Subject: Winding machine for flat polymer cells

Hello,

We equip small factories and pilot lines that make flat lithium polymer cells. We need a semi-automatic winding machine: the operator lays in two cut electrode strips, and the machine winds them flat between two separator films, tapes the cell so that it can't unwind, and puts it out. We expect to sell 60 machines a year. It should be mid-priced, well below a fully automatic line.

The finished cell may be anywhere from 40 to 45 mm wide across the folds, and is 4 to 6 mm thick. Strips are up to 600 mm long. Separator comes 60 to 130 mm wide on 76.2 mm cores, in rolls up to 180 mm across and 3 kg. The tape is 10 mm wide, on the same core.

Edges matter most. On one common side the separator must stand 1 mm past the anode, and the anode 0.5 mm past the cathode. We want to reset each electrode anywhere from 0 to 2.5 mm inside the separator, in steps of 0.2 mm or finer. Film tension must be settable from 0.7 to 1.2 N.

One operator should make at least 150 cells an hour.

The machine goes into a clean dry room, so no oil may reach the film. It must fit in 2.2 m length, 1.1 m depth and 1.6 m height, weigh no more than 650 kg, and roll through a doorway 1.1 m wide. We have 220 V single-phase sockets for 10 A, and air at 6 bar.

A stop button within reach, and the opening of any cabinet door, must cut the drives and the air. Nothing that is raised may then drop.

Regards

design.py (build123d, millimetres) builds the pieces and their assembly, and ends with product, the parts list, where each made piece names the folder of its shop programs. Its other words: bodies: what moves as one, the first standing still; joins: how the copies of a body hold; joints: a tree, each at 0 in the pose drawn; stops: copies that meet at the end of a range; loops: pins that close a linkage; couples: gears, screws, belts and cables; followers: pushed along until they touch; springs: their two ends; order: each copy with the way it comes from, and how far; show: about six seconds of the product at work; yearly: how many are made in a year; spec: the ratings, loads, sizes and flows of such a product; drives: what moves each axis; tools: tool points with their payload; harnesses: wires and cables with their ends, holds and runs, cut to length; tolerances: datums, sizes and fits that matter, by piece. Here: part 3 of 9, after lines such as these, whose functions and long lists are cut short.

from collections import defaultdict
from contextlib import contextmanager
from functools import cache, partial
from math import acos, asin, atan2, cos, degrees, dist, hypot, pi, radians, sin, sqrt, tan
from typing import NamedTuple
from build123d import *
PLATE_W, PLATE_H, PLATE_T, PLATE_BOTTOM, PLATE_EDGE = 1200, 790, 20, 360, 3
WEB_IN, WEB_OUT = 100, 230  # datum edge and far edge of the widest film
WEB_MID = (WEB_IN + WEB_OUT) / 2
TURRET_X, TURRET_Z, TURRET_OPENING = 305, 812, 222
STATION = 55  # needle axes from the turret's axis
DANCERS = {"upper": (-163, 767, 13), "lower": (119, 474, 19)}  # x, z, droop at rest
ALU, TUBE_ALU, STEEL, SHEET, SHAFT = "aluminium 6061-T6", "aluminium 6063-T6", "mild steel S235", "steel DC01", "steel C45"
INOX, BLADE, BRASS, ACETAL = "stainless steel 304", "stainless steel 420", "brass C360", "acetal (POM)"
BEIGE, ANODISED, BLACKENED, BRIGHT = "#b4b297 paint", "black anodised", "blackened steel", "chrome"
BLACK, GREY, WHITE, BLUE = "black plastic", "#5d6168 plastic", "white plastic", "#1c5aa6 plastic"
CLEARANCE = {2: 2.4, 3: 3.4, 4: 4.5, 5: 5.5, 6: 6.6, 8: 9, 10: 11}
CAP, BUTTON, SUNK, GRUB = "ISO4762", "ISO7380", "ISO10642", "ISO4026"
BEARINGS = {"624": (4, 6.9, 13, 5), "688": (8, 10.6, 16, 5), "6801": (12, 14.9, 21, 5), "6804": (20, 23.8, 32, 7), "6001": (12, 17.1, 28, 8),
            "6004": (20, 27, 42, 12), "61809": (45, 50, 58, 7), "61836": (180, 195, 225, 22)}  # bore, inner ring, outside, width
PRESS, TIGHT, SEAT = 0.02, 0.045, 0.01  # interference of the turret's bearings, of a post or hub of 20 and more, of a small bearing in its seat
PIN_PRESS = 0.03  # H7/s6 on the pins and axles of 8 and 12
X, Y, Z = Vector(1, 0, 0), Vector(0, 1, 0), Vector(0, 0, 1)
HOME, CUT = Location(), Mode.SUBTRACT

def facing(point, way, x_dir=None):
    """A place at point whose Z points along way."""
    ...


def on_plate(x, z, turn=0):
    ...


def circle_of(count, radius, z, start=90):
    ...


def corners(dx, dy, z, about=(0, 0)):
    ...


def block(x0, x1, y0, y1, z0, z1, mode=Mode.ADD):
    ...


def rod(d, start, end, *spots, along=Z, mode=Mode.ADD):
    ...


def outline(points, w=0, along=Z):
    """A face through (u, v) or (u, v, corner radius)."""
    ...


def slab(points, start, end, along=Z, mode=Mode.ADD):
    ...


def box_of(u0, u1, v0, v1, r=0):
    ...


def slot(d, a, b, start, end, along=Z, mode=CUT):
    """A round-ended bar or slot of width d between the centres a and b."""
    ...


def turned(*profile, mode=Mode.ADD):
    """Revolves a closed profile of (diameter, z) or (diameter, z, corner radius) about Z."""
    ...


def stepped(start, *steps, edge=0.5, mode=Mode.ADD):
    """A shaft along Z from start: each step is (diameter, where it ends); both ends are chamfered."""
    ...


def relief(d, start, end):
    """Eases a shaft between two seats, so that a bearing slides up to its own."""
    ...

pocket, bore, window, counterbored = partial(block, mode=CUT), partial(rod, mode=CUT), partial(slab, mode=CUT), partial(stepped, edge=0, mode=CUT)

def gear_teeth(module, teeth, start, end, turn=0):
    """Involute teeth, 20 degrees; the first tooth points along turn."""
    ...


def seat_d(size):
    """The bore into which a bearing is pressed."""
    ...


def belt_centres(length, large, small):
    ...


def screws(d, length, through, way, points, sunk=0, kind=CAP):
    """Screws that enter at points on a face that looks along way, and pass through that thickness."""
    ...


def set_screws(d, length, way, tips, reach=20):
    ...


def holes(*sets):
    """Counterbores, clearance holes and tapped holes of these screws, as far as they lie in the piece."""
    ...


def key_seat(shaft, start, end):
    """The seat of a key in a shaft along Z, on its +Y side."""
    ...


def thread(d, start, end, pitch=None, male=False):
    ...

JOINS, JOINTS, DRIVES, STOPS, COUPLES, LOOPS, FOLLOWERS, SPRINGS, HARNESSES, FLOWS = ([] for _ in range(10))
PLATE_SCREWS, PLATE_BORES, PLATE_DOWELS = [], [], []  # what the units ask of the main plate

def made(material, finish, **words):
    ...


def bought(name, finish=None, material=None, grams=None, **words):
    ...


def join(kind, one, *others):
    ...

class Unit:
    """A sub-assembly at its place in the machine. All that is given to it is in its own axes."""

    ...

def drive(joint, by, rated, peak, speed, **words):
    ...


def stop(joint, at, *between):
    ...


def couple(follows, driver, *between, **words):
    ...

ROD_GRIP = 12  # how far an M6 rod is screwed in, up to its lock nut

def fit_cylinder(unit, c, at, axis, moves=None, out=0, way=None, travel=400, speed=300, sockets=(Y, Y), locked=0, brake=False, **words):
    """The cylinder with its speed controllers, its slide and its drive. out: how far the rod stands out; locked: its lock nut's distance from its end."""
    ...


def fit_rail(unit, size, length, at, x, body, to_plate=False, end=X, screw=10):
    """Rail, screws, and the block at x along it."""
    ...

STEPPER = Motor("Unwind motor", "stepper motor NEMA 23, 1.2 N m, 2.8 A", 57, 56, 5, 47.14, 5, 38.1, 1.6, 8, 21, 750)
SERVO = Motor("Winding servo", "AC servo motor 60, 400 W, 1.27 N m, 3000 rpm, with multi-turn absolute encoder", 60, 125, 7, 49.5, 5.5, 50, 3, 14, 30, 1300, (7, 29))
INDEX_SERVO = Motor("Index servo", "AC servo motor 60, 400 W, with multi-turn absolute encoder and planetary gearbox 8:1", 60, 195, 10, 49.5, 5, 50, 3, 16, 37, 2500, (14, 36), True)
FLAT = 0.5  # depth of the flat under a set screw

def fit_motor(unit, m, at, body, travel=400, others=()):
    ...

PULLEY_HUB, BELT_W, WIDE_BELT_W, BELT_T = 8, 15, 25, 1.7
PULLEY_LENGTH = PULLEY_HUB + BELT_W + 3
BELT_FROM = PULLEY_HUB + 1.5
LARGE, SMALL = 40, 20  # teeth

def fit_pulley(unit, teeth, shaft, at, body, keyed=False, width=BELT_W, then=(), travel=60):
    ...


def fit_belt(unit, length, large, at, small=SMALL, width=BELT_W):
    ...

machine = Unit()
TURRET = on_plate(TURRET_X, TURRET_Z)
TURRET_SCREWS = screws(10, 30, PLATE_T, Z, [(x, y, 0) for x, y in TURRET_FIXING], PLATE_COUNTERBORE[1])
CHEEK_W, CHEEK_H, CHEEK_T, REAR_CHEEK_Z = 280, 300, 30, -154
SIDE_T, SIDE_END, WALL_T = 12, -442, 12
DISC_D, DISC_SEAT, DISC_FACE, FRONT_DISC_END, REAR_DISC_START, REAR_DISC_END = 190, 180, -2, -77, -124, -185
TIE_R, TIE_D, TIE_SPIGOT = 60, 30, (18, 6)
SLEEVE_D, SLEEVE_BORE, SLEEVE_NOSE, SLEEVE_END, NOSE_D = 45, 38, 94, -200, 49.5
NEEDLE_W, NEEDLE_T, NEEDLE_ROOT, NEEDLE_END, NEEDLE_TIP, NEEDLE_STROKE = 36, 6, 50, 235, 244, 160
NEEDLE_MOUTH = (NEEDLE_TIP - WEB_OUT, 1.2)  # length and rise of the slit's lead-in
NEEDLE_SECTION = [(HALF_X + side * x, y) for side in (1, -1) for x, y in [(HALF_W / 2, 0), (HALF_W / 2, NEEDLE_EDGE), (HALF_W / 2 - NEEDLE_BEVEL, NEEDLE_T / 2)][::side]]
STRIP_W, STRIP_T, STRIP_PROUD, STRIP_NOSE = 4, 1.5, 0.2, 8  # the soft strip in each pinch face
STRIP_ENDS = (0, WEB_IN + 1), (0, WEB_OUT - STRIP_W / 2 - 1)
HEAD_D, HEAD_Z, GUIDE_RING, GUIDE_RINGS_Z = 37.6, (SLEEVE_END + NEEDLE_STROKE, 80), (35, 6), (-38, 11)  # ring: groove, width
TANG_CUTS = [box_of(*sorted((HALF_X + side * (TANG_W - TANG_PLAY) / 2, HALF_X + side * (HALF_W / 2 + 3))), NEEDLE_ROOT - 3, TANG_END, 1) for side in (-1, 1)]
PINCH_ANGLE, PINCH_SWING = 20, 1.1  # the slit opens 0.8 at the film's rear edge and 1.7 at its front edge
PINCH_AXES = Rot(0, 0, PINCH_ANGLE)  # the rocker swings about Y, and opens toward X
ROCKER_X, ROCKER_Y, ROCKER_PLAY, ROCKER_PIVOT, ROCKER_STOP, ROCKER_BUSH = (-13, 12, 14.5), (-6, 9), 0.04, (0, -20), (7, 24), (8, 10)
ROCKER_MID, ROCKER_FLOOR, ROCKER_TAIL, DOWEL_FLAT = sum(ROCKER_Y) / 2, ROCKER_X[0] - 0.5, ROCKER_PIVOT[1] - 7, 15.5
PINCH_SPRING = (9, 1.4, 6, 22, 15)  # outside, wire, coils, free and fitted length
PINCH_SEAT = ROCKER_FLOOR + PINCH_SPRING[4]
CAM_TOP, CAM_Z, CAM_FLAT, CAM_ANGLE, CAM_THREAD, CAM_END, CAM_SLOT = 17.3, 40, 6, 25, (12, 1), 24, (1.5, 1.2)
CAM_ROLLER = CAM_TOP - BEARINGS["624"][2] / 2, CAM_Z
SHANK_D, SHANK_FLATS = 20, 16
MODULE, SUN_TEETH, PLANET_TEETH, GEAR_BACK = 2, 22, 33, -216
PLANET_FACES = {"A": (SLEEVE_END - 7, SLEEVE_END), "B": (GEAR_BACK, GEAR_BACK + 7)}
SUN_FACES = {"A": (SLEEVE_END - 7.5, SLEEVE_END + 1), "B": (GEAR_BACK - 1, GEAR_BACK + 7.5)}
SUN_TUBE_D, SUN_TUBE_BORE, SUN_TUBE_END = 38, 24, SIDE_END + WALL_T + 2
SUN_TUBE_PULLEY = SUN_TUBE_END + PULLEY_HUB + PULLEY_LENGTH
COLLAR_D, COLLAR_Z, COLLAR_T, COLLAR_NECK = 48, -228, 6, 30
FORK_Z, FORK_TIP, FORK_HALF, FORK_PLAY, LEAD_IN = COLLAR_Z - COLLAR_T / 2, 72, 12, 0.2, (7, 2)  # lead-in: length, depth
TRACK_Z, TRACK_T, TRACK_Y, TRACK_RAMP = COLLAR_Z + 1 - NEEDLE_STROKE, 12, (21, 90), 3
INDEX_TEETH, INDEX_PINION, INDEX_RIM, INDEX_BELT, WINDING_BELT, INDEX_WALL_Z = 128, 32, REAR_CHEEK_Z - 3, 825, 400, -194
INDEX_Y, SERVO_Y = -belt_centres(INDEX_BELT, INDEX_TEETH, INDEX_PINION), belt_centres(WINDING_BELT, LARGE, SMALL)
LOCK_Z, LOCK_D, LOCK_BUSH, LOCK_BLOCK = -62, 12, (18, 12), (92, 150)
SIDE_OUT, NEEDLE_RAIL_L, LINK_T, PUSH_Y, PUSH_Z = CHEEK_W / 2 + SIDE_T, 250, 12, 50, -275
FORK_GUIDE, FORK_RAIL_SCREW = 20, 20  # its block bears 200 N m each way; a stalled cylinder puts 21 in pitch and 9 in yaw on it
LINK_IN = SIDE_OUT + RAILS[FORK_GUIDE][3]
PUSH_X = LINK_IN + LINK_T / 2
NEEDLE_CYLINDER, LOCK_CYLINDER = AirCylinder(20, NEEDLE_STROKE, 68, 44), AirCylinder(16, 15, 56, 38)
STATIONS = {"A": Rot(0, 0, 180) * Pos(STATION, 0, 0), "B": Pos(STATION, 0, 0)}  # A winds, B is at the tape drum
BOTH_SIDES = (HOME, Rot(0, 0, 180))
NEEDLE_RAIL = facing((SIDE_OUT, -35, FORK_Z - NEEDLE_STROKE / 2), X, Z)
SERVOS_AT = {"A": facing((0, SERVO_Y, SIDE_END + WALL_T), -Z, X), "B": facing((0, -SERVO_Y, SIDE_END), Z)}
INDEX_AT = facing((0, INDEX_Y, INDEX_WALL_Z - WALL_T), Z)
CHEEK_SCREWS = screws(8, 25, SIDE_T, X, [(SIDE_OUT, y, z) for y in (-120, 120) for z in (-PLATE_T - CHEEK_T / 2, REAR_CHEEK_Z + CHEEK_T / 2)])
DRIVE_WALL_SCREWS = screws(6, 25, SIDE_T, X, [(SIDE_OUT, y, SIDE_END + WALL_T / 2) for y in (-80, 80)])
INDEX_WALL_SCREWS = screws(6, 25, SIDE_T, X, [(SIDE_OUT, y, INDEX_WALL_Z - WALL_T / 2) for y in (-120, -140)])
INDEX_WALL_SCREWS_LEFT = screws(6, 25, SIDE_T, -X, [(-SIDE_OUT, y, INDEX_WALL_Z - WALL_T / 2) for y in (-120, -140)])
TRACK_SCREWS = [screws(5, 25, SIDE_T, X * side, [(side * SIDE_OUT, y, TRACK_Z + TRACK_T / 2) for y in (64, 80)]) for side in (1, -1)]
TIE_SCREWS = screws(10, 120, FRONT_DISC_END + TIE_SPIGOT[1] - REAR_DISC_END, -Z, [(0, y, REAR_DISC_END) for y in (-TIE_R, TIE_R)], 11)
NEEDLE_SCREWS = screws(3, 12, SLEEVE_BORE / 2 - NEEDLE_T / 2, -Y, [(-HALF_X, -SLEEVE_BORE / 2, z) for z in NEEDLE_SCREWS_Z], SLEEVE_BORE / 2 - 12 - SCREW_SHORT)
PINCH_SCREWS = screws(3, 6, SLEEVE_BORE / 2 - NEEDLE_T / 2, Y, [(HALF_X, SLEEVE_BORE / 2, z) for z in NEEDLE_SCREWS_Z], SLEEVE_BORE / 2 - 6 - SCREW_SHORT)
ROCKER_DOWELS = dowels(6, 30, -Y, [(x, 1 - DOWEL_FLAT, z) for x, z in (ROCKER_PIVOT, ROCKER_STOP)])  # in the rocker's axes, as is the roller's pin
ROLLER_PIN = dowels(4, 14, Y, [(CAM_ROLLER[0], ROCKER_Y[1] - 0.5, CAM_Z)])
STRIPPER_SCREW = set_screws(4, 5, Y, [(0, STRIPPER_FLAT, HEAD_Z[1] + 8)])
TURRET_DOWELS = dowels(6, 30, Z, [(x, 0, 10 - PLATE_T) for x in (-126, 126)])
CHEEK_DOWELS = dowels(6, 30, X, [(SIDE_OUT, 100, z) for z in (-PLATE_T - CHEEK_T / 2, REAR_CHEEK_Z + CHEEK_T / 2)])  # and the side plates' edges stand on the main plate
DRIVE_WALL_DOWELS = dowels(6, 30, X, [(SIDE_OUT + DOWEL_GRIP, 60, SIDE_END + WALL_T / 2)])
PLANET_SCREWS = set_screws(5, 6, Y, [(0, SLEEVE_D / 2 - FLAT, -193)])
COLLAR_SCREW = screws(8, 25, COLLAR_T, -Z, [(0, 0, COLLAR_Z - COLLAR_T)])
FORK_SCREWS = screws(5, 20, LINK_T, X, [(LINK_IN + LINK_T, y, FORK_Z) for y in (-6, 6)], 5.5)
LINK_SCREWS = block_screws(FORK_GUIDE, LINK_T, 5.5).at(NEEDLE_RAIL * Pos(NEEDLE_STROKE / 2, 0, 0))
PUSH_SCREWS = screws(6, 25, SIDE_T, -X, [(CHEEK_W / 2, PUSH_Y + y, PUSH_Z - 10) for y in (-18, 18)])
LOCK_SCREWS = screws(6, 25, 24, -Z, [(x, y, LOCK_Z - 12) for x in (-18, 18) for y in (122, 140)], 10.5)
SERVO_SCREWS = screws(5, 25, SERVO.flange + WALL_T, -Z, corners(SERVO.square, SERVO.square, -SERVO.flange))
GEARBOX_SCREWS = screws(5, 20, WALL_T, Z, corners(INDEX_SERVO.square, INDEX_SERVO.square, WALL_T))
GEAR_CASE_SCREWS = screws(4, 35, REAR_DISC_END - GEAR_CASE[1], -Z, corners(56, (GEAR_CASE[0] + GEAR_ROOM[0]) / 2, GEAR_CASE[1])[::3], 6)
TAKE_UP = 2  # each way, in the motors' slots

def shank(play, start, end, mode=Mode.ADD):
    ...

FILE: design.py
@made("tool steel O1", "steel", threads=[thread(CAM_THREAD[0], (0, 0, CAM_END), (0, 0, SLEEVE_BORE / 2), CAM_THREAD[1], True)])
def make_needle_cam():
    """Screwed into the sleeve with thread lock until the blades' faces just meet"""
    d, (width, depth) = CAM_THREAD[0], CAM_SLOT
    with BuildPart() as part:
        turned((0, CAM_TOP), (CAM_FLAT, CAM_TOP, 2), (d, CAM_TOP + (d - CAM_FLAT) / 2 * tan(radians(CAM_ANGLE))), (d, CAM_END - 0.5), (d - 1, CAM_END), (0, CAM_END))
        pocket(-d, d, -width / 2, width / 2, CAM_END - depth, CAM_END)
    return part.part


@made("spring steel", "steel")
def make_pinch_spring():  # it opens the needle with 91 to 104 N, which is 22 N in the middle of the cell
    with BuildPart() as part:
        rod(PINCH_SPRING[0], 0, PINCH_SPRING[4])
        bore(PINCH_SPRING[0] - 2 * PINCH_SPRING[1], 0, PINCH_SPRING[4])
    return part.part


@made("phosphor bronze", "bronze")
def make_needle_track():
    """Keeps the empty needle from creeping out on its way over the top, from one fork to the other."""
    (y0, y1), z0, z1 = TRACK_Y, TRACK_Z, TRACK_Z + TRACK_T
    with BuildPart() as part:
        slab([(y0, z0 + TRACK_RAMP), (y0 + TRACK_RAMP, z0), (y1, z0), (y1, z1), (y0, z1)], -CHEEK_W / 2, CHEEK_W / 2, X)
        bore(2 * FORK_TIP, z0, z1)
        holes(*TRACK_SCREWS)
    return part.part


@made(BLADE, "stainless steel")
def make_needle_half():
    """One of two like halves; the film is pinched between the strips in their flat faces."""
    length, rise = NEEDLE_MOUTH
    with BuildPart() as part:
        rod(NEEDLE_T, NEEDLE_END, NEEDLE_TIP)
        chamfer(part.edges().sort_by(Axis.Z)[-1], 1)
        slab(NEEDLE_SECTION, NEEDLE_ROOT, NEEDLE_END)
        window([(-NEEDLE_T, NEEDLE_TIP - length), (0, NEEDLE_TIP - length), (rise, NEEDLE_TIP), (-NEEDLE_T, NEEDLE_TIP)], -NEEDLE_W, NEEDLE_W, X)
        for cut in TANG_CUTS:
            window(cut, 0, NEEDLE_T, Y)
        slot(STRIP_W, *STRIP_ENDS, 0, STRIP_T - STRIP_PROUD, Y)
        slot(STRIP_W, (0, STRIP_ENDS[1][1] - STRIP_NOSE), STRIP_ENDS[1], 0, STRIP_T, Y)
        holes(PINCH_SCREWS)
    return part.part


@made("foam", "black rubber")
def make_pinch_strip():
    """Microcellular polyurethane. The two strips squeeze each other to 30 kPa, and so pinch a film of any width evenly, with 0.12 N a mm.
    The nose dips flush with the blade, so that the film's edge rides up onto it"""
    (_, start), (_, end) = STRIP_ENDS
    face = [(-STRIP_PROUD, start - STRIP_W), (-STRIP_PROUD, end - STRIP_NOSE), (0, end - 2), (0, end + STRIP_W)]
    with BuildPart() as part:
        slot(STRIP_W, *STRIP_ENDS, -STRIP_T, STRIP_T, Y, Mode.ADD)
        slab(face + [(y + STRIP_T, z) for y, z in reversed(face)], -STRIP_W, STRIP_W, X, Mode.INTERSECT)
    return part.part


def needle_gear(face):
    with BuildPart() as part:
        stepped(GEAR_BACK, (59, REAR_DISC_END - 1), (49.5, REAR_DISC_END), edge=0)
        gear_teeth(MODULE, PLANET_TEETH, *face)
        bore(SLEEVE_D + 0.01, SLEEVE_END, REAR_DISC_END)
        shank(0, GEAR_BACK, SLEEVE_END, CUT)
        holes(PLANET_SCREWS)
    return part.part


@made(SHAFT, BLACKENED)
def make_needle_gear():
    return needle_gear(PLANET_FACES["A"])


@made(SHAFT, BLACKENED)
def make_rear_needle_gear():
    return needle_gear(PLANET_FACES["B"])


SUN_TUBE_BEARINGS_Z = SUN_FACES["B"][1] - BEARINGS["6804"][3], SUN_TUBE_END
SUN_TUBE_KEY = SUN_TUBE_PULLEY - 21, SUN_TUBE_PULLEY - 1


@made(SHAFT, BLACKENED)
def make_sun_tube():
    face, seat, ease = SUN_FACES["B"], seat_d("6804"), BEARINGS["6804"][2] - 3
    front, rear = SUN_TUBE_BEARINGS_Z[0], SUN_TUBE_END + BEARINGS["6804"][3]
    with BuildPart() as part:
        stepped(SUN_TUBE_END, (SUN_TUBE_D, face[1]))
        gear_teeth(MODULE, SUN_TEETH, *face)
        counterbored(SUN_TUBE_END, (seat, rear), (ease, rear + 1), (SUN_TUBE_BORE, front - 1), (ease, front), (seat, face[1]))
        key_seat(SUN_TUBE_D, *SUN_TUBE_KEY)
    return part.part


SUN_END, SUN_JOURNAL = SIDE_END - 2 - PULLEY_LENGTH, SHANK_D + SEAT
SUN_KEY = SIDE_END - 23, SIDE_END - 3


@made(SHAFT, "steel")
def make_sun_shaft():
    """The boss behind its teeth is the shoulder for the sun tube's front bearing."""
    with BuildPart() as part:
        stepped(SUN_END, (SUN_JOURNAL, SUN_FACES["B"][1]), (23.5, SUN_FACES["A"][0]), (26, REAR_DISC_END), (SUN_JOURNAL, REAR_DISC_END + BEARINGS["6004"][3]))
        gear_teeth(MODULE, SUN_TEETH, *SUN_FACES["A"])
        relief(SUN_JOURNAL, SUN_TUBE_END + BEARINGS["6804"][3] + 1, SUN_TUBE_BEARINGS_Z[0] - 1)
        key_seat(SHANK_D, *SUN_KEY)
    return part.part


@made(SHAFT, BLACKENED)
def make_needle_collar():
    with BuildPart() as part:
        stepped(COLLAR_Z - COLLAR_T, (COLLAR_D, COLLAR_Z), edge=1.5)
        stepped(COLLAR_Z - COLLAR_T, (COLLAR_NECK, GEAR_BACK), edge=1)
        bore(SHANK_D, COLLAR_Z, GEAR_BACK)
        holes(COLLAR_SCREW)
    return part.part


@made("phosphor bronze", "bronze")
def make_needle_fork():
    """Its groove takes the collar both ways, and is flared where the collar swings in."""
    length, depth = LEAD_IN
    cheeks = [[(way * y, z + way * rise) for y, rise in ((-FORK_HALF, depth), (length - FORK_HALF, 0), (FORK_HALF - length, 0), (FORK_HALF, depth))]
              for way, z in ((1, COLLAR_Z + FORK_PLAY), (-1, COLLAR_Z - COLLAR_T - FORK_PLAY / 2))]
    with BuildPart() as part:
        block(FORK_TIP, LINK_IN, -FORK_HALF, FORK_HALF, FORK_Z - 9, FORK_Z + 9)
        window(cheeks[0] + cheeks[1], FORK_TIP, STATION + COLLAR_D / 2 + 3, X)
        holes(FORK_SCREWS)
    return part.part


PUSH_TIP = PUSH_Z - NEEDLE_CYLINDER.tip


@made(ALU, "aluminium", threads=[thread(8, (PUSH_X, PUSH_Y, PUSH_TIP + 16), (PUSH_X, PUSH_Y, PUSH_TIP - 6))])
def make_fork_link():
    tip, half = PUSH_TIP, 28
    with BuildPart() as part:
        slab([(-60, FORK_Z + half, 3), (14, FORK_Z + half, 3), (14, tip + 16, 8), (PUSH_Y + 12, tip + 16, 3),
              (PUSH_Y + 12, tip - 6, 3), (-10, tip - 6, 10), (-60, FORK_Z - half, 10)], LINK_IN, LINK_IN + LINK_T, X)
        bore(8, tip - 6, tip + 16, (PUSH_X, PUSH_Y))
        holes(FORK_SCREWS, LINK_SCREWS)
    return part.part


@made(ALU, "aluminium")
def make_needle_cylinder_bracket():
    with BuildPart() as part:
        slab([(SIDE_OUT, PUSH_Y - 26), (PUSH_X + 18, PUSH_Y - 26, 8), (PUSH_X + 18, PUSH_Y + 26, 8), (SIDE_OUT, PUSH_Y + 26)], PUSH_Z - 20, PUSH_Z)
        bore(22, PUSH_Z - 20, PUSH_Z, (PUSH_X, PUSH_Y))
        holes(PUSH_SCREWS)
    return part.part


LOCK_TIP = DISC_SEAT / 2 - 12
LOCK_ROD_END = LOCK_BLOCK[1] - LOCK_CYLINDER.tip - LOCK_CYLINDER.stroke


@made(SHAFT, BLACKENED)
def make_lock_block():
    with BuildPart() as part:
        block(-26, 26, *LOCK_BLOCK, LOCK_Z - 12, LOCK_Z + 12)
        bore(LOCK_D, *LOCK_BLOCK, (0, LOCK_Z), along=Y)
        bore(16, LOCK_BLOCK[1] - 20, LOCK_BLOCK[1], (0, LOCK_Z), along=Y)
        holes(LOCK_SCREWS)
    return part.part


@made("tool steel O1", "steel")
def make_lock_pin():
    length, depth = LOCK_ROD_END + 12 - LOCK_TIP, 15
    with BuildPart() as part:
        turned((5, 0), (LOCK_D - 3, 0), (LOCK_D - 0.03, 3), (LOCK_D - 0.03, length - 1), (LOCK_D - 2, length), (6, length), (6, length - depth), (5, length - depth))
    return part.part

def fit_turret():
    t, indexing = machine.sub(TURRET), {"index lock": LOCK_CYLINDER.stroke, "steady cylinder": STEADY_STROKE, "unloader": UNLOAD_CYLINDER.stroke}
    t.through_plate(TURRET_OPENING)
    join("press", t.put("Turret ring"), MAIN_PLATE)
    with t.aside("turret", -Z, 900):
        front = t.put("Front bearing plate")
        t.dowel(TURRET_DOWELS, front)
        inner, outer = t.bearing("61836", Pos(0, 0, -PLATE_T - BEARINGS["61836"][3]), Z, "turret", "frame")
        join("press", outer, front)
        rotor = t.sub(body="turret")
        front_disc = rotor.put("Front disc")
        join("press", inner, front_disc)
        for side in BOTH_SIDES:
            join("press", rotor.sub(side).put("Lock bush", facing((0, DISC_SEAT / 2 - 2 - LOCK_BUSH[1], LOCK_Z), Y), Y), front_disc)
        rotor.each("Tie bar", [Pos(0, y, 0) for y in (-TIE_R, TIE_R)], -Z)
        with t.aside("index lock", Y):
            t.put("Lock block")
            fit_cylinder(t, LOCK_CYLINDER, facing((0, LOCK_BLOCK[1], LOCK_Z), -Y, -Z), "index lock", out=LOCK_CYLINDER.stroke, speed=150, sockets=(-Y, -Y), locked=ROD_GRIP)
            t.put("Lock pin", facing((0, LOCK_TIP, LOCK_Z), Y), -Y, body="index lock")
        t.screw(LOCK_SCREWS)
        side_plates = [t.put("Turret side plate", way=X)]
        rear = t.put("Rear bearing plate", way=-Z, travel=500)
        side_plates.append(t.put("Turret side plate", BOTH_SIDES[1], -X))
        for side, plate in zip(BOTH_SIDES, side_plates):
            t.sub(side).dowel(CHEEK_DOWELS, plate)
            t.sub(side).screw(CHEEK_SCREWS)
        inner, outer = t.bearing("61836", Pos(0, 0, REAR_CHEEK_Z), -Z, "turret", "frame")
        join("press", outer, rear)
        rear_disc = rotor.put("Rear disc", way=-Z)
        join("press", inner, rear_disc)
        rotor.screw(TIE_SCREWS)
        sun_front = t.bearing("6004", Pos(0, 0, REAR_DISC_END), -Z, "sun shaft", "turret")
        join("press", sun_front[1], rear_disc)
        shaft = t.put("Sun shaft", way=-Z, body="sun shaft")
        gears, stems, collars = {}, {}, {}
        for name, at in STATIONS.items():
            spindle, needle = f"spindle {name}", f"needle {name}"
            s = rotor.sub(at, spindle)
            rings = [s.bearing("61809", Pos(0, 0, z), way, spindle, "turret") for z, way in ((DISC_FACE - BEARINGS["61809"][3], Z), (REAR_DISC_END, -Z))]
            sleeve = s.put("Needle sleeve")
            for (inner, outer), disc in zip(rings, (front_disc, rear_disc)):
                join("press", inner, sleeve)
                join("press", outer, disc)
            gears[name] = s.put("Needle gear" if name == "A" else "Rear needle gear", way=-Z)
            s.screw(PLANET_SCREWS, travel=12)
            n, half = s.sub(body=needle), s.sub(body=f"needle half {name}")
            across, rocking, roller, seat = n.sub(PINCH_AXES), half.sub(PINCH_AXES), f"cam roller {name}", (ROCKER_MID, ROCKER_STOP[1])
            with n.aside(needle):
                stems[name] = n.put("Needle shaft")
                with rocking.aside(half.body, X, 60):
                    rocker = rocking.put("Needle rocker")
                    join("press", rocker, rocking.put("Rocker bush", facing((ROCKER_PIVOT[0], ROCKER_MID - ROCKER_BUSH[1] / 2, ROCKER_PIVOT[1]), Y), Y))
                    hub, tread = rocking.bearing("624", facing((CAM_ROLLER[0], -BEARINGS["624"][3] / 2, CAM_Z), Y), X, half.body, roller)
                    join("press", hub, *rocking.dowel(ROLLER_PIN, rocker))
                    spring = across.put("Pinch spring", facing((ROCKER_FLOOR, *seat), X), -X)
                across.dowel(ROCKER_DOWELS, stems[name])
                n.each("Guide ring", [Pos(0, 0, z) for z in GUIDE_RINGS_Z], "opened")
            cam = s.sub(PINCH_AXES).put("Needle cam", facing((0, 0, CAM_Z), X), X, 15)
            join("glue", cam, sleeve)  # thread lock
            s.put("Stripper")
            s.screw(STRIPPER_SCREW, travel=10)
            for holder, side, fixing in ((n, BOTH_SIDES[1], NEEDLE_SCREWS), (half, HOME, PINCH_SCREWS)):
                with holder.sub(side).aside(holder.body + " blade") as b:
                    join("glue", b.put("Needle half"), b.put("Pinch strip", way=-Y))
                holder.screw(fixing, travel=30)
            s.joint(spindle, "hinge", (0, 0, -90), Z, on="turret")
            # At a station, the fork that has its collar moves a needle both ways; either runs alone only in mid index.
            s.joint(needle, "slide", (0, 0, 0), -Z, (0, NEEDLE_STROKE), after={**indexing, "turret": 90 if name == "A" else -90})
            across.joint(half.body, "hinge", (ROCKER_PIVOT[0], ROCKER_MID, ROCKER_PIVOT[1]), Y, (0, PINCH_SWING))
            rocking.joint(roller, "hinge", (CAM_ROLLER[0], 0, CAM_Z), Y)
            FOLLOWERS.append({"joint": half.body, "between": [tread, cam], "toward": 1})
            SPRINGS.append({"copy": spring, "from": [needle, across.point(ROCKER_FLOOR, *seat)], "to": [half.body, across.point(PINCH_SEAT, *seat)]})
        suns = {"A": shaft}
        with t.aside("sun tube", -Z):
            suns["B"] = t.put("Sun tube", body="sun tube")
            for z, way in zip(SUN_TUBE_BEARINGS_Z, (Z, -Z)):
                inner, outer = t.bearing("6804", Pos(0, 0, z), way, "sun shaft", "sun tube")
                join("press", inner, shaft)
                join("press", outer, suns["B"])
        rotor.put("Gear case", way=-Z)
        rotor.screw(GEAR_CASE_SCREWS)
        for name, at in STATIONS.items():
            n = rotor.sub(at, f"needle {name}")
            collars[name] = n.put("Needle collar", way=-Z)
            n.screw(COLLAR_SCREW)
            stop(n.body, 0, collars[name], gears[name])
            stop(n.body, NEEDLE_STROKE, stems[name], gears[name])
        for name, side in zip("BA", BOTH_SIDES):
            u, slide = t.sub(side), f"{'winding' if name == 'A' else 'taping'} fork"
            fit_rail(u, FORK_GUIDE, NEEDLE_RAIL_L, NEEDLE_RAIL, NEEDLE_STROKE / 2, slide, end=-X, screw=FORK_RAIL_SCREW)
            u.put("Needle cylinder bracket", way=X)
            u.screw(PUSH_SCREWS)
            with u.aside(slide, X):
                u.put("Fork link", body=slide)
                u.put("Needle fork", way=-X, body=slide)
                u.screw(FORK_SCREWS, slide)
            u.screw(LINK_SCREWS, slide)
            fit_cylinder(u, NEEDLE_CYLINDER, facing((PUSH_X, PUSH_Y, PUSH_Z), -Z, Y), slide, sockets=(-Z, Z), locked=16, after={**indexing, "turret": 90})
        t.put("Needle track", way=Y)
        for s in TRACK_SCREWS:
            t.screw(s)
        t.put("Index motor plate", way=-Y)
        t.screw(INDEX_WALL_SCREWS)
        t.screw(INDEX_WALL_SCREWS_LEFT)
        motor = fit_motor(t, INDEX_SERVO, INDEX_AT, "index motor")
        t.screw(GEARBOX_SCREWS.at(INDEX_AT))
        t.sub(INDEX_AT).key(INDEX_SERVO.shaft, *INDEX_SERVO.key, "index motor")
        pinion = fit_pulley(t, INDEX_PINION, INDEX_SERVO.shaft, INDEX_AT * Pos(0, 0, WALL_T + 2), "index motor", True, WIDE_BELT_W, [X * 40, -Y * 200])
        belt = fit_belt(t, INDEX_BELT, INDEX_TEETH, Pos(0, 0, INDEX_WALL_Z + 2 + BELT_FROM) * Rot(0, 0, 180), INDEX_PINION, WIDE_BELT_W)  # 12 teeth in mesh bear the 980 N of the peak
        t.joint("turret", "hinge", (0, 0, -90), Z, after=indexing)
        t.joint("index motor", "hinge", (0, INDEX_Y, INDEX_WALL_Z), Z)
        couple("index motor", "turret", pinion, rear_disc, belt=belt)
        drive("turret", motor, 35, 100, 180)  # 1.27 N m x 8 x 128 / 32, less the losses
        t.key(SUN_TUBE_D, *SUN_TUBE_KEY, "sun tube")
        wheels, motors, pinions = {"B": fit_pulley(t, LARGE, SUN_TUBE_D, facing((0, 0, SUN_TUBE_PULLEY), -Z, -X), "sun tube", True, travel=120)}, {}, {}
        belts = {"B": fit_belt(t, WINDING_BELT, LARGE, Pos(0, 0, SUN_TUBE_END + BELT_FROM) * BOTH_SIDES[1])}  # hung on its wheel before the drive plate shuts the shaft's end
        with t.aside("drive plate", -Z):
            wall = t.put("Drive plate")
            for name, at in SERVOS_AT.items():
                motor_body = f"winding {name} motor"
                motors[name] = fit_motor(t, SERVO, at, motor_body)
                t.sub(at).put("Servo nut plate", Pos(0, 0, WALL_T))
                t.screw(SERVO_SCREWS.at(at))
                t.sub(at).key(SERVO.shaft, *SERVO.key, motor_body)
                pinions[name] = fit_pulley(t, SMALL, SERVO.shaft, at * Pos(0, 0, WALL_T + 2), motor_body, True)
        for side, plate in zip(BOTH_SIDES, side_plates):
            t.sub(side).dowel(DRIVE_WALL_DOWELS, plate)
            t.sub(side).screw(DRIVE_WALL_SCREWS)
        sun_rear = t.bearing("6004", Pos(0, 0, SIDE_END), -Z, "sun shaft", "frame")
        join("press", sun_rear[1], wall)
        join("press", shaft, sun_front[0], sun_rear[0])
        t.key(SHANK_D, *SUN_KEY, "sun shaft")
        wheels["A"] = fit_pulley(t, LARGE, SHANK_D, facing((0, 0, SIDE_END - 2), -Z, -X), "sun shaft", True)
        belts["A"] = fit_belt(t, WINDING_BELT, LARGE, Pos(0, 0, SIDE_END - 2 - BELT_FROM - BELT_W))
        for name, sun, words in (("A", "sun shaft", {}), ("B", "sun tube", {"after": {"unloader": UNLOAD_CYLINDER.stroke}})):
            at, axis, motor_body = SERVOS_AT[name], f"winding {name}", f"winding {name} motor"
            t.joint(axis, "hinge", (0, 0, GEAR_BACK), Z, on="turret", moves=sun, **words)
            t.joint(motor_body, "hinge", at.position, Z)
            couple(motor_body, axis, pinions[name], wheels[name], belt=belts[name])
            couple(f"spindle {name}", axis, gears[name], suns[name], ratio=-SUN_TEETH / PLANET_TEETH)
            drive(axis, motors[name], 2.4, 7.2, 3600, **{"with": "turret"})  # 1.27 N m x 40 / 20; the needle makes 400 rpm
    t.to_plate(TURRET_SCREWS)
    PLATE_DOWELS.append(TURRET_DOWELS.at(TURRET))


# ================================================================ separator unwinds (origin on the spindle)
HOUSING_FLANGE, HOUSING_D, HOUSING_END = (110, 12), 66, 72
SPINDLE_D, SPINDLE_BACK, SPINDLE_END, SPINDLE_COLLAR = 20, -50, 310, 76
BARREL_D, BARREL_END, BARREL_ROOM, HUB_D, HUB_Z = 74, 264, (60, 111), 120, (80, 90)
DISC_OD, DISC_T, NUT_RIM = 180, 4, (68, 14)
JAW_W, JAW_Z, JAW_R, JAW_LIFT, RING_Z, RING_D = 14, (138, 193), 37.5, 1.4, (226, 242), (70, 3)  # for 76.2 cores
HEEL_R, HEEL_L, JAW_SPRING, JAW_SPRING_Z = (14, 22), 18, (6, 0.6, 7.8), 134  # spring: outside, wire, fitted length
JAW_NOSE = (7, 2.5)  # lead-in for the core: length, depth
CONE_ANGLE, CONE_START, CONE_D, NUT_TRAVEL, NUT_PITCH = 10, 120, 29.4, 8, 1.5
UNWIND_BELT, MOTOR_PLATE_Z, MOTOR_PLATE_T, MOTOR_BRIDGE = WINDING_BELT, -60, 4, (80, 156, 68)  # bridge: width inside, over the feet, length
BRIDGE_FEET = corners(134, 44, MOTOR_PLATE_T - MOTOR_PLATE_Z - PLATE_T)
UNWIND_MOTOR_Y = belt_centres(UNWIND_BELT, LARGE, SMALL)
UNWIND_MOTOR_AT = Pos(0, UNWIND_MOTOR_Y, MOTOR_PLATE_Z - MOTOR_PLATE_T)
JAW_SIDES = [Rot(0, 0, 120 * k) for k in range(3)]
HOUSING_SCREWS = screws(6, 16, HOUSING_FLANGE[1], Z, circle_of(4, 45, HOUSING_FLANGE[1], 45), 6.5)
RING_SCREWS = screws(3, 16, WEB_IN - HUB_Z[1], Z, circle_of(3, 53, WEB_IN, 100), kind=SUNK)
BARREL_SCREW = set_screws(6, 5, -X, [(FLAT - SPINDLE_D / 2, 0, 100)], 25)
SPINDLE_END_SCREW = screws(8, 16, 6, Z, [(0, 0, SPINDLE_END + 6)], kind=BUTTON)
MOTOR_PLATE_SCREWS = screws(5, 12, MOTOR_PLATE_T, -Z, [(x, y, z - MOTOR_PLATE_T) for x, y, z in BRIDGE_FEET]).at(UNWIND_MOTOR_AT)
STEPPER_SCREWS = screws(4, 12, STEPPER.flange, -Z, corners(STEPPER.square, STEPPER.square, -STEPPER.flange))


def cone_d(z):
    return CONE_D + 2 * (z - CONE_START) * tan(radians(CONE_ANGLE))


def bearing_seats(size, end):
    _, _, outside, width = BEARINGS[size]
    counterbored(0, (seat_d(size), width), (outside - 4, end - width), (seat_d(size), end))


@made(ALU, ANODISED)
def make_unwind_housing():
    with BuildPart() as part:
        stepped(0, HOUSING_FLANGE, (HOUSING_D, HOUSING_END), edge=1)
        bearing_seats("6004", HOUSING_END)
        holes(HOUSING_SCREWS)
    return part.part


@made(SHAFT, BLACKENED, threads=[thread(SPINDLE_D, (0, 0, SPINDLE_END), (0, 0, 238), NUT_PITCH, True)])
def make_unwind_spindle():
    with BuildPart() as part:
        stepped(SPINDLE_BACK, (SPINDLE_D + SEAT, HOUSING_END), (26, SPINDLE_COLLAR), (SPINDLE_D, SPINDLE_END), edge=1)
        pocket(-SPINDLE_D, FLAT - SPINDLE_D / 2, -10, 10, 94, 106)
        pocket(-SPINDLE_D, FLAT - SPINDLE_D / 2, -10, 10, -PLATE_T - 4 - PULLEY_HUB, -PLATE_T - 4)
        holes(SPINDLE_END_SCREW)
    return part.part


@made(ALU, ANODISED)
def make_chuck_barrel():
    with BuildPart() as part:
        stepped(SPINDLE_COLLAR, (40, HUB_Z[0]), (HUB_D, HUB_Z[1]), (BARREL_D, BARREL_END), edge=1.5)
        counterbored(SPINDLE_COLLAR, (SPINDLE_D + 0.02, BARREL_ROOM[1]), (BARREL_ROOM[0], BARREL_END))
        for z in RING_Z:
            turned((RING_D[0], z - 1.7), (BARREL_D, z - 1.7), (BARREL_D, z + 1.7), (RING_D[0], z + 1.7), mode=CUT)
        for side in JAW_SIDES:
            extrude(side * outline(box_of(-JAW_W / 2, JAW_W / 2, *JAW_Z, 3), 20, X), BARREL_D / 2, dir=Unit(side).way(X), mode=CUT)
        holes(RING_SCREWS, BARREL_SCREW)
    return part.part


@made(SHAFT, BLACKENED)
def make_chuck_jaw():
    z0, z1 = JAW_Z[0] + 0.05, JAW_Z[1] - 0.05
    with BuildPart() as part:
        slab(box_of(0.05 - JAW_W / 2, JAW_W / 2 - 0.05, z0, z1, 3), 15, JAW_R + 1, X)
        turned((0, z0), (2 * JAW_R, z0), (2 * JAW_R, z1), (0, z1), mode=Mode.INTERSECT)
        block(*HEEL_R, 0.05 - JAW_W / 2, JAW_W / 2 - 0.05, z0 - HEEL_L, z0 + 3)  # the spring stands on this heel, well within the jaw's seat on the cone
        window([(0, CONE_START), (CONE_D / 2, CONE_START), (cone_d(JAW_Z[1]) / 2, JAW_Z[1]), (0, JAW_Z[1])], -JAW_W, JAW_W, Y)
        window([(JAW_R, JAW_Z[1] - JAW_NOSE[0]), (JAW_R, JAW_Z[1]), (JAW_R - JAW_NOSE[1], JAW_Z[1])], -JAW_W, JAW_W, Y)
    return part.part


@made(SHAFT, BLACKENED, threads=[thread(SPINDLE_D, (0, 0, SPINDLE_END), (0, 0, 270), NUT_PITCH)])
def make_chuck_nut():
    """Turned by hand at its knurled rim; the cone spreads the jaws."""
    shoulder, wide = BARREL_END + NUT_TRAVEL, JAW_Z[1] + NUT_TRAVEL + 1
    with BuildPart() as part:
        turned((24, CONE_START), (CONE_D, CONE_START), (cone_d(wide), wide), (36, wide), (36, shoulder), (NUT_RIM[0], shoulder), (NUT_RIM[0], shoulder + NUT_RIM[1], 3), (42, SPINDLE_END - 6), (34, SPINDLE_END),
               (SPINDLE_D, SPINDLE_END), (SPINDLE_D, 270), (24, 270))
    return part.part


@made(SHAFT, BLACKENED)
def make_spindle_cap():
    with BuildPart() as part:
        stepped(SPINDLE_END, (26, SPINDLE_END + 6), edge=1)
        holes(SPINDLE_END_SCREW)
    return part.part


@bought("compression spring 6 x 0.6, 14 long when free", "zinc steel", "spring steel")
def make_jaw_spring():
    with BuildPart() as part:
        rod(JAW_SPRING[0], 0, JAW_SPRING[2])
        bore(JAW_SPRING[0] - 2 * JAW_SPRING[1], 0, JAW_SPRING[2])
    return part.part


@bought(f"ORING {RING_D[0]}x{RING_D[1]}", "#b9bcc0 rubber")
def make_core_ring():
    with BuildPart() as part:
        Torus(sum(RING_D) / 2, RING_D[1] / 2)
    return part.part


@made("acrylic", "clear")
def make_roll_disc():
    with BuildPart() as part:
        rod(DISC_OD, HUB_Z[1], HUB_Z[1] + DISC_T)
        bore(BARREL_D + 2, HUB_Z[1], HUB_Z[1] + DISC_T)
        holes(RING_SCREWS)
    return part.part


@made(ALU, ANODISED)
def make_roll_shoulder():
    with BuildPart() as part:
        stepped(HUB_Z[1] + DISC_T, (HUB_D, WEB_IN), edge=1)
        bore(BARREL_D + 2, HUB_Z[1], WEB_IN)
        holes(RING_SCREWS)
    return part.part


@made(STEEL, "zinc steel")
def make_unwind_motor_plate():
    """A folded bridge over the belt; the slots in its feet take the belt up."""
    t, (inside, over, length), height = MOTOR_PLATE_T, MOTOR_BRIDGE, BRIDGE_FEET[0][2]
    side = [(inside / 2 + t, 0, 2 * t), (inside / 2 + t, height - t, t), (over / 2, height - t), (over / 2, height), (inside / 2, height, 2 * t), (inside / 2, t, t)]
    with BuildPart() as part:
        slab(side + [(-x, *rest) for x, *rest in reversed(side)], -length / 2, length / 2, Y)
        bore(STEPPER.spigot + 0.2, 0, t)
        holes(STEPPER_SCREWS)
        for x, y, _ in BRIDGE_FEET:
            slot(CLEARANCE[5], (x, y - TAKE_UP), (x, y + TAKE_UP), height - t, height)
    return part.part


def fit_unwind(level, x, z, turn):
    name, nut, motor_body = f"{level} unwind", f"{level} chuck nut", f"{level} unwind motor"
    u = machine.sub(on_plate(x, z, turn))
    s = u.sub(body=name)
    u.through_plate(36)
    with u.aside(name):
        housing = u.put("Unwind housing")
        rings = [u.bearing("6004", Pos(0, 0, at), way, name, "frame") for at, way in ((0, -Z), (HOUSING_END - BEARINGS["6004"][3], Z))]
        spindle = s.put("Unwind spindle")
        join("press", housing, *[r[1] for r in rings])
        join("press", spindle, *[r[0] for r in rings])
    u.to_plate(HOUSING_SCREWS)
    jaws = {}
    with s.aside(f"{level} chuck"):
        barrel = s.put("Chuck barrel")
        for k, side in enumerate(JAW_SIDES):
            j, jaw, heel = s.sub(side), f"{level} jaw {k + 1}", JAW_SPRING_Z
            with j.aside(jaw, [-X * 12, Z * 200]):
                jaws[jaw] = j.put("Chuck jaw", body=jaw)
                spring = j.put("Jaw spring", facing((HEEL_R[1], 0, heel), X), X)
            SPRINGS.append({"copy": spring, "from": [jaw, j.point(HEEL_R[1], 0, heel)], "to": [name, j.point(HEEL_R[1] + JAW_SPRING[2], 0, heel)]})
            j.joint(jaw, "slide", (JAW_R - 4, 0, sum(JAW_Z) / 2), X, (0, JAW_LIFT))
    s.screw(BARREL_SCREW, travel=30)
    s.put("Roll disc")
    s.put("Roll shoulder")
    s.screw(RING_SCREWS)
    cone = s.put("Chuck nut", body=nut)
    cap = s.put("Spindle cap")
    s.screw(SPINDLE_END_SCREW)
    s.each("Core ring", [Pos(0, 0, at) for at in RING_Z], "opened")
    FOLLOWERS.extend({"joint": jaw, "between": [copy, cone], "toward": -1} for jaw, copy in jaws.items())
    turns = 360 * NUT_TRAVEL / NUT_PITCH
    s.joint(nut, "screw", (0, 0, 290), -Z, (0, turns), pitch=NUT_PITCH)
    stop(nut, 0, cone, cap)
    stop(nut, turns, cone, barrel)
    wheel = fit_pulley(u, LARGE, SPINDLE_D, facing((0, 0, -PLATE_T - 4), -Z, -X), name, then=[Z * 700])
    with u.aside(motor_body, -Z, 700):
        u.put("Unwind motor plate", UNWIND_MOTOR_AT)
        motor = fit_motor(u, STEPPER, UNWIND_MOTOR_AT, motor_body)
        u.screw(STEPPER_SCREWS.at(UNWIND_MOTOR_AT))
        pinion = fit_pulley(u, SMALL, STEPPER.shaft, Pos(0, UNWIND_MOTOR_Y, MOTOR_PLATE_Z + 1), motor_body)
    u.to_plate(MOTOR_PLATE_SCREWS)
    belt = fit_belt(u, UNWIND_BELT, LARGE, Pos(0, 0, MOTOR_PLATE_Z + 1.5 + BELT_FROM))
    u.joint(name, "hinge", (0, 0, HOUSING_END / 2), Z)
    u.joint(motor_body, "hinge", (0, UNWIND_MOTOR_Y, MOTOR_PLATE_Z - 15), Z)
    couple(motor_body, name, pinion, wheel, belt=belt)
    drive(name, motor, 1.6, 2.3, 900)


# ================================================================ idlers, guide arms and dancers (origin on the roller's or pivot's axis)
ROLLER_D, ROLLER_Z, AXLE_D, END_CAP = 26, (WEB_IN - 8, WEB_OUT + 8), 12, (24, 6)
AXLE_RELIEF = ROLLER_Z[0] + BEARINGS["6801"][3], ROLLER_Z[1] - BEARINGS["6801"][3]
POST_FOOT, POST_HUB, POST_D = (44, 10), (24, 26), 18
GUIDE_D, GUIDE_PIN, GUIDE_Z, GUIDE_REACH, GUIDE_ARM_Z = 16, 8, (WEB_IN - 3.8, WEB_OUT + 3.8), 83, (276, 286)
GUIDE_GROOVE = (GUIDE_Z[0] - 0.95, GUIDE_Z[0] - 0.2)  # for a clip DIN 6799 6
ARM_W, ARM_L, ARM_T, ARMS_Z, DANCER_ROLLERS, DANCER_SWING = 25, 150, 10, (78, 242), (75, 135), 28
DANCER_FLANGE, DANCER_BOSS, FLAG_Z, FLAG_R, FLAG_HALF = (60, 10), (36, 70), (-34, -26), 60, 12
STOP_R, STOP_D, STOP_X, STOP_Z = 92, 20, -278, 925
SPRING_Z, SPRING_L, SENSOR_R, SENSOR_L = -42, 77, 42, 48
DANCER_SPRING = (8, 0.6, 44, 40)  # outside, wire, coils, free length over the hooks
TENSION_SLIDE, TENSION_TRAVEL, TENSION_SCREWS_Y = (16, -PLATE_T - FLAG_Z[0]), 70, (85, 100)  # width, thickness; drawn up, it eases a strand from 1.4 to 0.6 N
TENSION_SCREWS = screws(5, 25, TENSION_SLIDE[1], -Z, [(0, y, -PLATE_T - TENSION_SLIDE[1]) for y in TENSION_SCREWS_Y])
FOOT_SCREWS = screws(4, 12, POST_FOOT[1], Z, circle_of(3, 17, POST_FOOT[1], 0), 4.5)
END_CAP_SCREW = screws(5, 16, END_CAP[1], Z, [(0, 0, END_CAP[1])], kind=SUNK)
GUIDE_ARM_SCREW = screws(6, 16, GUIDE_ARM_Z[1] - GUIDE_ARM_Z[0], Z, [(0, 0, GUIDE_ARM_Z[1])], kind=SUNK)
DANCER_SCREWS = screws(5, 12, DANCER_FLANGE[1], Z, circle_of(3, 24, DANCER_FLANGE[1], 0), 5.5)
ARM_SET_SCREW = set_screws(5, 6, Y, [(0, AXLE_D / 2 - FLAT, ARM_T / 2)])
ARM_SCREWS = screws(5, 16, ARM_T, Z, [(-r, 0, ARM_T) for r in DANCER_ROLLERS], 5.5)
FLAG_SET_SCREW = set_screws(4, 5, Y, [(0, AXLE_D / 2 - FLAT, sum(FLAG_Z) / 2)])
ARMS = (Pos(0, 0, ARMS_Z[0] + ARM_T) * Rot(180, 0, 0), Pos(0, 0, ARMS_Z[1]))
BUFFER_Z, STOP_POST_D = (ARMS_Z[0] - 2, ARMS_Z[0] + ARM_T + 2), 14
STOP_SCREW = screws(8, 90, BUFFER_Z[1], Z, [(0, 0, BUFFER_Z[1])], 9)
UPPER_STOP_SCREW = screws(8, 25, PLATE_T, -Z, [(0, 0, -PLATE_T)], 9)
UPPER_STOP_CLAMP = set_screws(5, 6, Z, [(0, 0, ARMS_Z[0] + ARM_T / 2 + 7)])
SENSOR_SCREWS = screws(4, 35, 28, -Z, [(x, -FLAG_HALF - 8, -PLATE_T - 28) for x in (-5, 5)])


@made(ALU, ANODISED)
def make_post_foot():
    with BuildPart() as part:
        stepped(0, POST_FOOT, POST_HUB, edge=1)
        bore(AXLE_D, 0, POST_HUB[1])
        holes(FOOT_SCREWS)
    return part.part


@made(SHAFT, BLACKENED)
def make_idler_axle():
    with BuildPart() as part:
        stepped(0.5, (AXLE_D + PIN_PRESS, POST_HUB[1]), (POST_D, ROLLER_Z[0] - 2), (14.5, ROLLER_Z[0]), (AXLE_D, ROLLER_Z[1]))
        relief(AXLE_D, *AXLE_RELIEF)
        holes(END_CAP_SCREW.at(Pos(0, 0, ROLLER_Z[1])))
    return part.part


@made(TUBE_ALU, ANODISED)
def make_film_roller():
    with BuildPart() as part:
        stepped(0, (ROLLER_D, ROLLER_Z[1] - ROLLER_Z[0]))
        seat, width = seat_d("6801"), BEARINGS["6801"][3]
        counterbored(0, (seat, width), (20, ROLLER_Z[1] - ROLLER_Z[0] - width), (seat, ROLLER_Z[1] - ROLLER_Z[0]))
    return part.part


@made(ALU, ANODISED)
def make_end_cap():
    with BuildPart() as part:
        stepped(0, (14.5, 1), END_CAP)
        holes(END_CAP_SCREW)
    return part.part


@made(SHAFT, BLACKENED)
def make_guide_post():
    with BuildPart() as part:
        stepped(0.5, (AXLE_D + PIN_PRESS, POST_HUB[1]), (16, GUIDE_ARM_Z[0]))
        holes(GUIDE_ARM_SCREW)
    return part.part


@made(ALU, "#3a3c3a paint")
def make_guide_arm():
    with BuildPart() as part:
        slab(box_of(-10, GUIDE_REACH + 8, -9, 9, 3), *GUIDE_ARM_Z)
        bore(GUIDE_PIN, *GUIDE_ARM_Z, (GUIDE_REACH, 0))
        holes(GUIDE_ARM_SCREW)
    return part.part


@made(SHAFT, BLACKENED)
def make_guide_pin():
    with BuildPart() as part:
        stepped(GUIDE_GROOVE[0] - 3, (GUIDE_PIN - 0.02, GUIDE_GROOVE[0]), (6, GUIDE_GROOVE[1]), (GUIDE_PIN - 0.02, GUIDE_Z[1] + 0.2), (11, GUIDE_ARM_Z[0]), (GUIDE_PIN + PIN_PRESS, GUIDE_ARM_Z[1]))
    return part.part


@made(ACETAL, BLACK)
def make_guide_roller():
    with BuildPart() as part:
        stepped(GUIDE_Z[0], (GUIDE_D, GUIDE_Z[1]))
        bore(GUIDE_PIN + 0.1, *GUIDE_Z)
    return part.part


@made(ALU, ANODISED)
def make_dancer_housing():
    with BuildPart() as part:
        stepped(0, DANCER_FLANGE, DANCER_BOSS, edge=1)
        bearing_seats("6001", DANCER_BOSS[1])
        holes(DANCER_SCREWS)
    return part.part


@made(SHAFT, BLACKENED)
def make_dancer_shaft():
    with BuildPart() as part:
        stepped(FLAG_Z[0], (AXLE_D, DANCER_BOSS[1]), (16, ARMS_Z[0]), (AXLE_D, ARMS_Z[1] + ARM_T))
        for z, side in ((FLAG_Z[0], 1), (ARMS_Z[0] + 1, -1), (ARMS_Z[1] + 1, 1)):
            pocket(-6, 6, side * (AXLE_D / 2 - FLAT), side * AXLE_D, z, z + 8)
    return part.part


@made(ALU, "#3a3c3a paint")
def make_dancer_arm():
    with BuildPart() as part:
        slab(box_of(-ARM_L, ARM_W / 2, -ARM_W / 2, ARM_W / 2, 3), 0, ARM_T)
        bore(AXLE_D + 0.02, 0, ARM_T)
        holes(ARM_SET_SCREW, ARM_SCREWS)
    return part.part


@made(SHAFT, BLACKENED)
def make_dancer_axle():
    with BuildPart() as part:
        stepped(ARMS_Z[0] + ARM_T, (14.5, ROLLER_Z[0]), (AXLE_D, ARMS_Z[1]))
        relief(AXLE_D, *AXLE_RELIEF)
        holes(ARM_SCREWS._replace(places=ARM_SCREWS.places[:1]).at(*[arm * Pos(DANCER_ROLLERS[0], 0, 0) for arm in ARMS]))
    return part.part


@made(STEEL, "zinc steel")
def make_dancer_flag():
    with BuildPart() as part:
        slab(box_of(-FLAG_R - 8, FLAG_R + 8, -FLAG_HALF, FLAG_HALF, 5), *FLAG_Z)
        bore(AXLE_D + 0.02, *FLAG_Z)
        bore(5, *FLAG_Z, (-FLAG_R, 0))
        holes(FLAG_SET_SCREW)
    return part.part


@made(ALU, "aluminium")
def make_tension_slide():
    """Carries the spring's fixed end behind the plate"""
    (width, t), (near, far) = TENSION_SLIDE, TENSION_SCREWS_Y
    with BuildPart() as part:
        slab(box_of(-width / 2, width / 2, -8, far + 9, 3), -PLATE_T - t, -PLATE_T)
        slot(CLEARANCE[5], (0, near - TENSION_TRAVEL), (0, far), -PLATE_T - t, -PLATE_T)
        bore(5, -PLATE_T - t, -PLATE_T)
    return part.part


@bought("spring anchor M5 x 8", "zinc steel", STEEL, threads=[thread(5, (0, 0, 0), (0, 0, -8), male=True)])
def make_spring_anchor():
    length = FLAG_Z[0] - SPRING_Z
    with BuildPart() as part:
        stepped(-8, (5, 0), (8, length - 5), (4, length + 5), (7, length + 7))
    return part.part


@made("spring steel", "zinc steel")
def make_dancer_spring():
    with BuildPart() as part:
        rod(DANCER_SPRING[0], 0, SPRING_L - 4)
        bore(DANCER_SPRING[0] - 2 * DANCER_SPRING[1], 0, SPRING_L - 4)
    return part.part


@made(BRASS, "brass")
def make_dancer_stop():
    with BuildPart() as part:
        stepped(BUFFER_Z[0], (STOP_D, BUFFER_Z[1]), edge=1)
        holes(STOP_SCREW)
    return part.part


@made(INOX, BRIGHT)
def make_dancer_stop_post():
    with BuildPart() as part:
        stepped(0, (STOP_POST_D, BUFFER_Z[0]))
        holes(STOP_SCREW)
    return part.part


@made(ALU, ANODISED)
def make_upper_stop_post():
    with BuildPart() as part:
        block(-10, 10, -10, 10, 0, 96)
        bore(14.02, -10, 10, (0, ARMS_Z[0] + ARM_T / 2), along=Y)
        holes(UPPER_STOP_SCREW, UPPER_STOP_CLAMP)
    return part.part


def upper_stop_tip():
    x, z, droop = DANCERS["upper"]
    rise = radians(DANCER_SWING - droop)
    return z + (x - STOP_X) * tan(rise) + (ARM_W / 2 + STOP_D / 2) / cos(rise)


@made(INOX, BRIGHT)
def make_upper_stop_rod():
    with BuildPart() as part:
        stepped(0, (8 + PIN_PRESS, 10), (14, STOP_Z + 10 - upper_stop_tip()))
    return part.part


@made(BRASS, "brass")
def make_upper_stop_tip():
    with BuildPart() as part:
        turned((0, -STOP_D / 2), (STOP_D, -STOP_D / 2, STOP_D / 2 - 0.1), (STOP_D, 12), (8, 12), (8, 1), (0, 1))
    return part.part

@made(ALU, "aluminium")
def make_sensor_bracket():  # its leg is the lower dancer's upper stop
    near, far = -FLAG_HALF, -FLAG_HALF - 16
    with BuildPart() as part:
        slab([(far, -PLATE_T), (near, -PLATE_T), (near, -PLATE_T - 20, 3), (10, -PLATE_T - 20), (10, -PLATE_T - 28), (far, -PLATE_T - 28)], -10, 10, X)
        bore(12, -PLATE_T - 28, -PLATE_T - 20)
        holes(SENSOR_SCREWS)
    return part.part


@bought("inductive proximity sensor M12, 24 V, 4 mm, analogue output 0 to 10 V", "nickel", BRASS, 30, threads=[thread(12, (0, 0, 0), (0, 0, -40), 1, True)])
def make_proximity_sensor():
    with BuildPart() as part:
        stepped(-SENSOR_L, (10, -40), (12, 0))
    return part.part


def fit_roller(u, name, axle):
    """A film roller with its bearings, pushed over the axle."""
    with u.aside(name):
        tube = u.put("Film roller", Pos(0, 0, ROLLER_Z[0]), body=name)
        rings = [u.bearing("6801", Pos(0, 0, z), way, u.body, name) for z, way in ((ROLLER_Z[0], -Z), (ROLLER_Z[1] - BEARINGS["6801"][3], Z))]
    join("press", tube, *[r[1] for r in rings])
    join("press", axle, *[r[0] for r in rings])
    u.joint(name, "hinge", (0, 0, WEB_MID), Z)


def fit_post(u, piece):
    foot = u.put("Post foot")
    u.to_plate(FOOT_SCREWS)
    post = u.put(piece)
    join("press", post, foot)
    return post


def fit_idler(k, x, z):
    u = machine.sub(on_plate(x, z, 90))
    fit_roller(u, f"idler {k + 1}", fit_post(u, "Idler axle"))
    u.put("End cap", Pos(0, 0, ROLLER_Z[1]))
    u.screw(END_CAP_SCREW.at(Pos(0, 0, ROLLER_Z[1])))


def fit_guide_arm(level, x, z, angle):
    u, roller = machine.sub(on_plate(x, z, angle)), f"{level} guide roller"
    fit_post(u, "Guide post")
    tip = u.sub(Pos(GUIDE_REACH, 0, 0))
    with u.aside(f"{level} guide arm"):
        pin = tip.put("Guide pin")
        tip.put("Guide roller", way=-Z, body=roller)
        tip.put("Retaining clip", Pos(0, 0, GUIDE_GROOVE[0] + 0.02), -Y, 15)
        join("press", pin, u.put("Guide arm"))
    u.screw(GUIDE_ARM_SCREW)
    tip.joint(roller, "hinge", (0, 0, WEB_MID), Z)
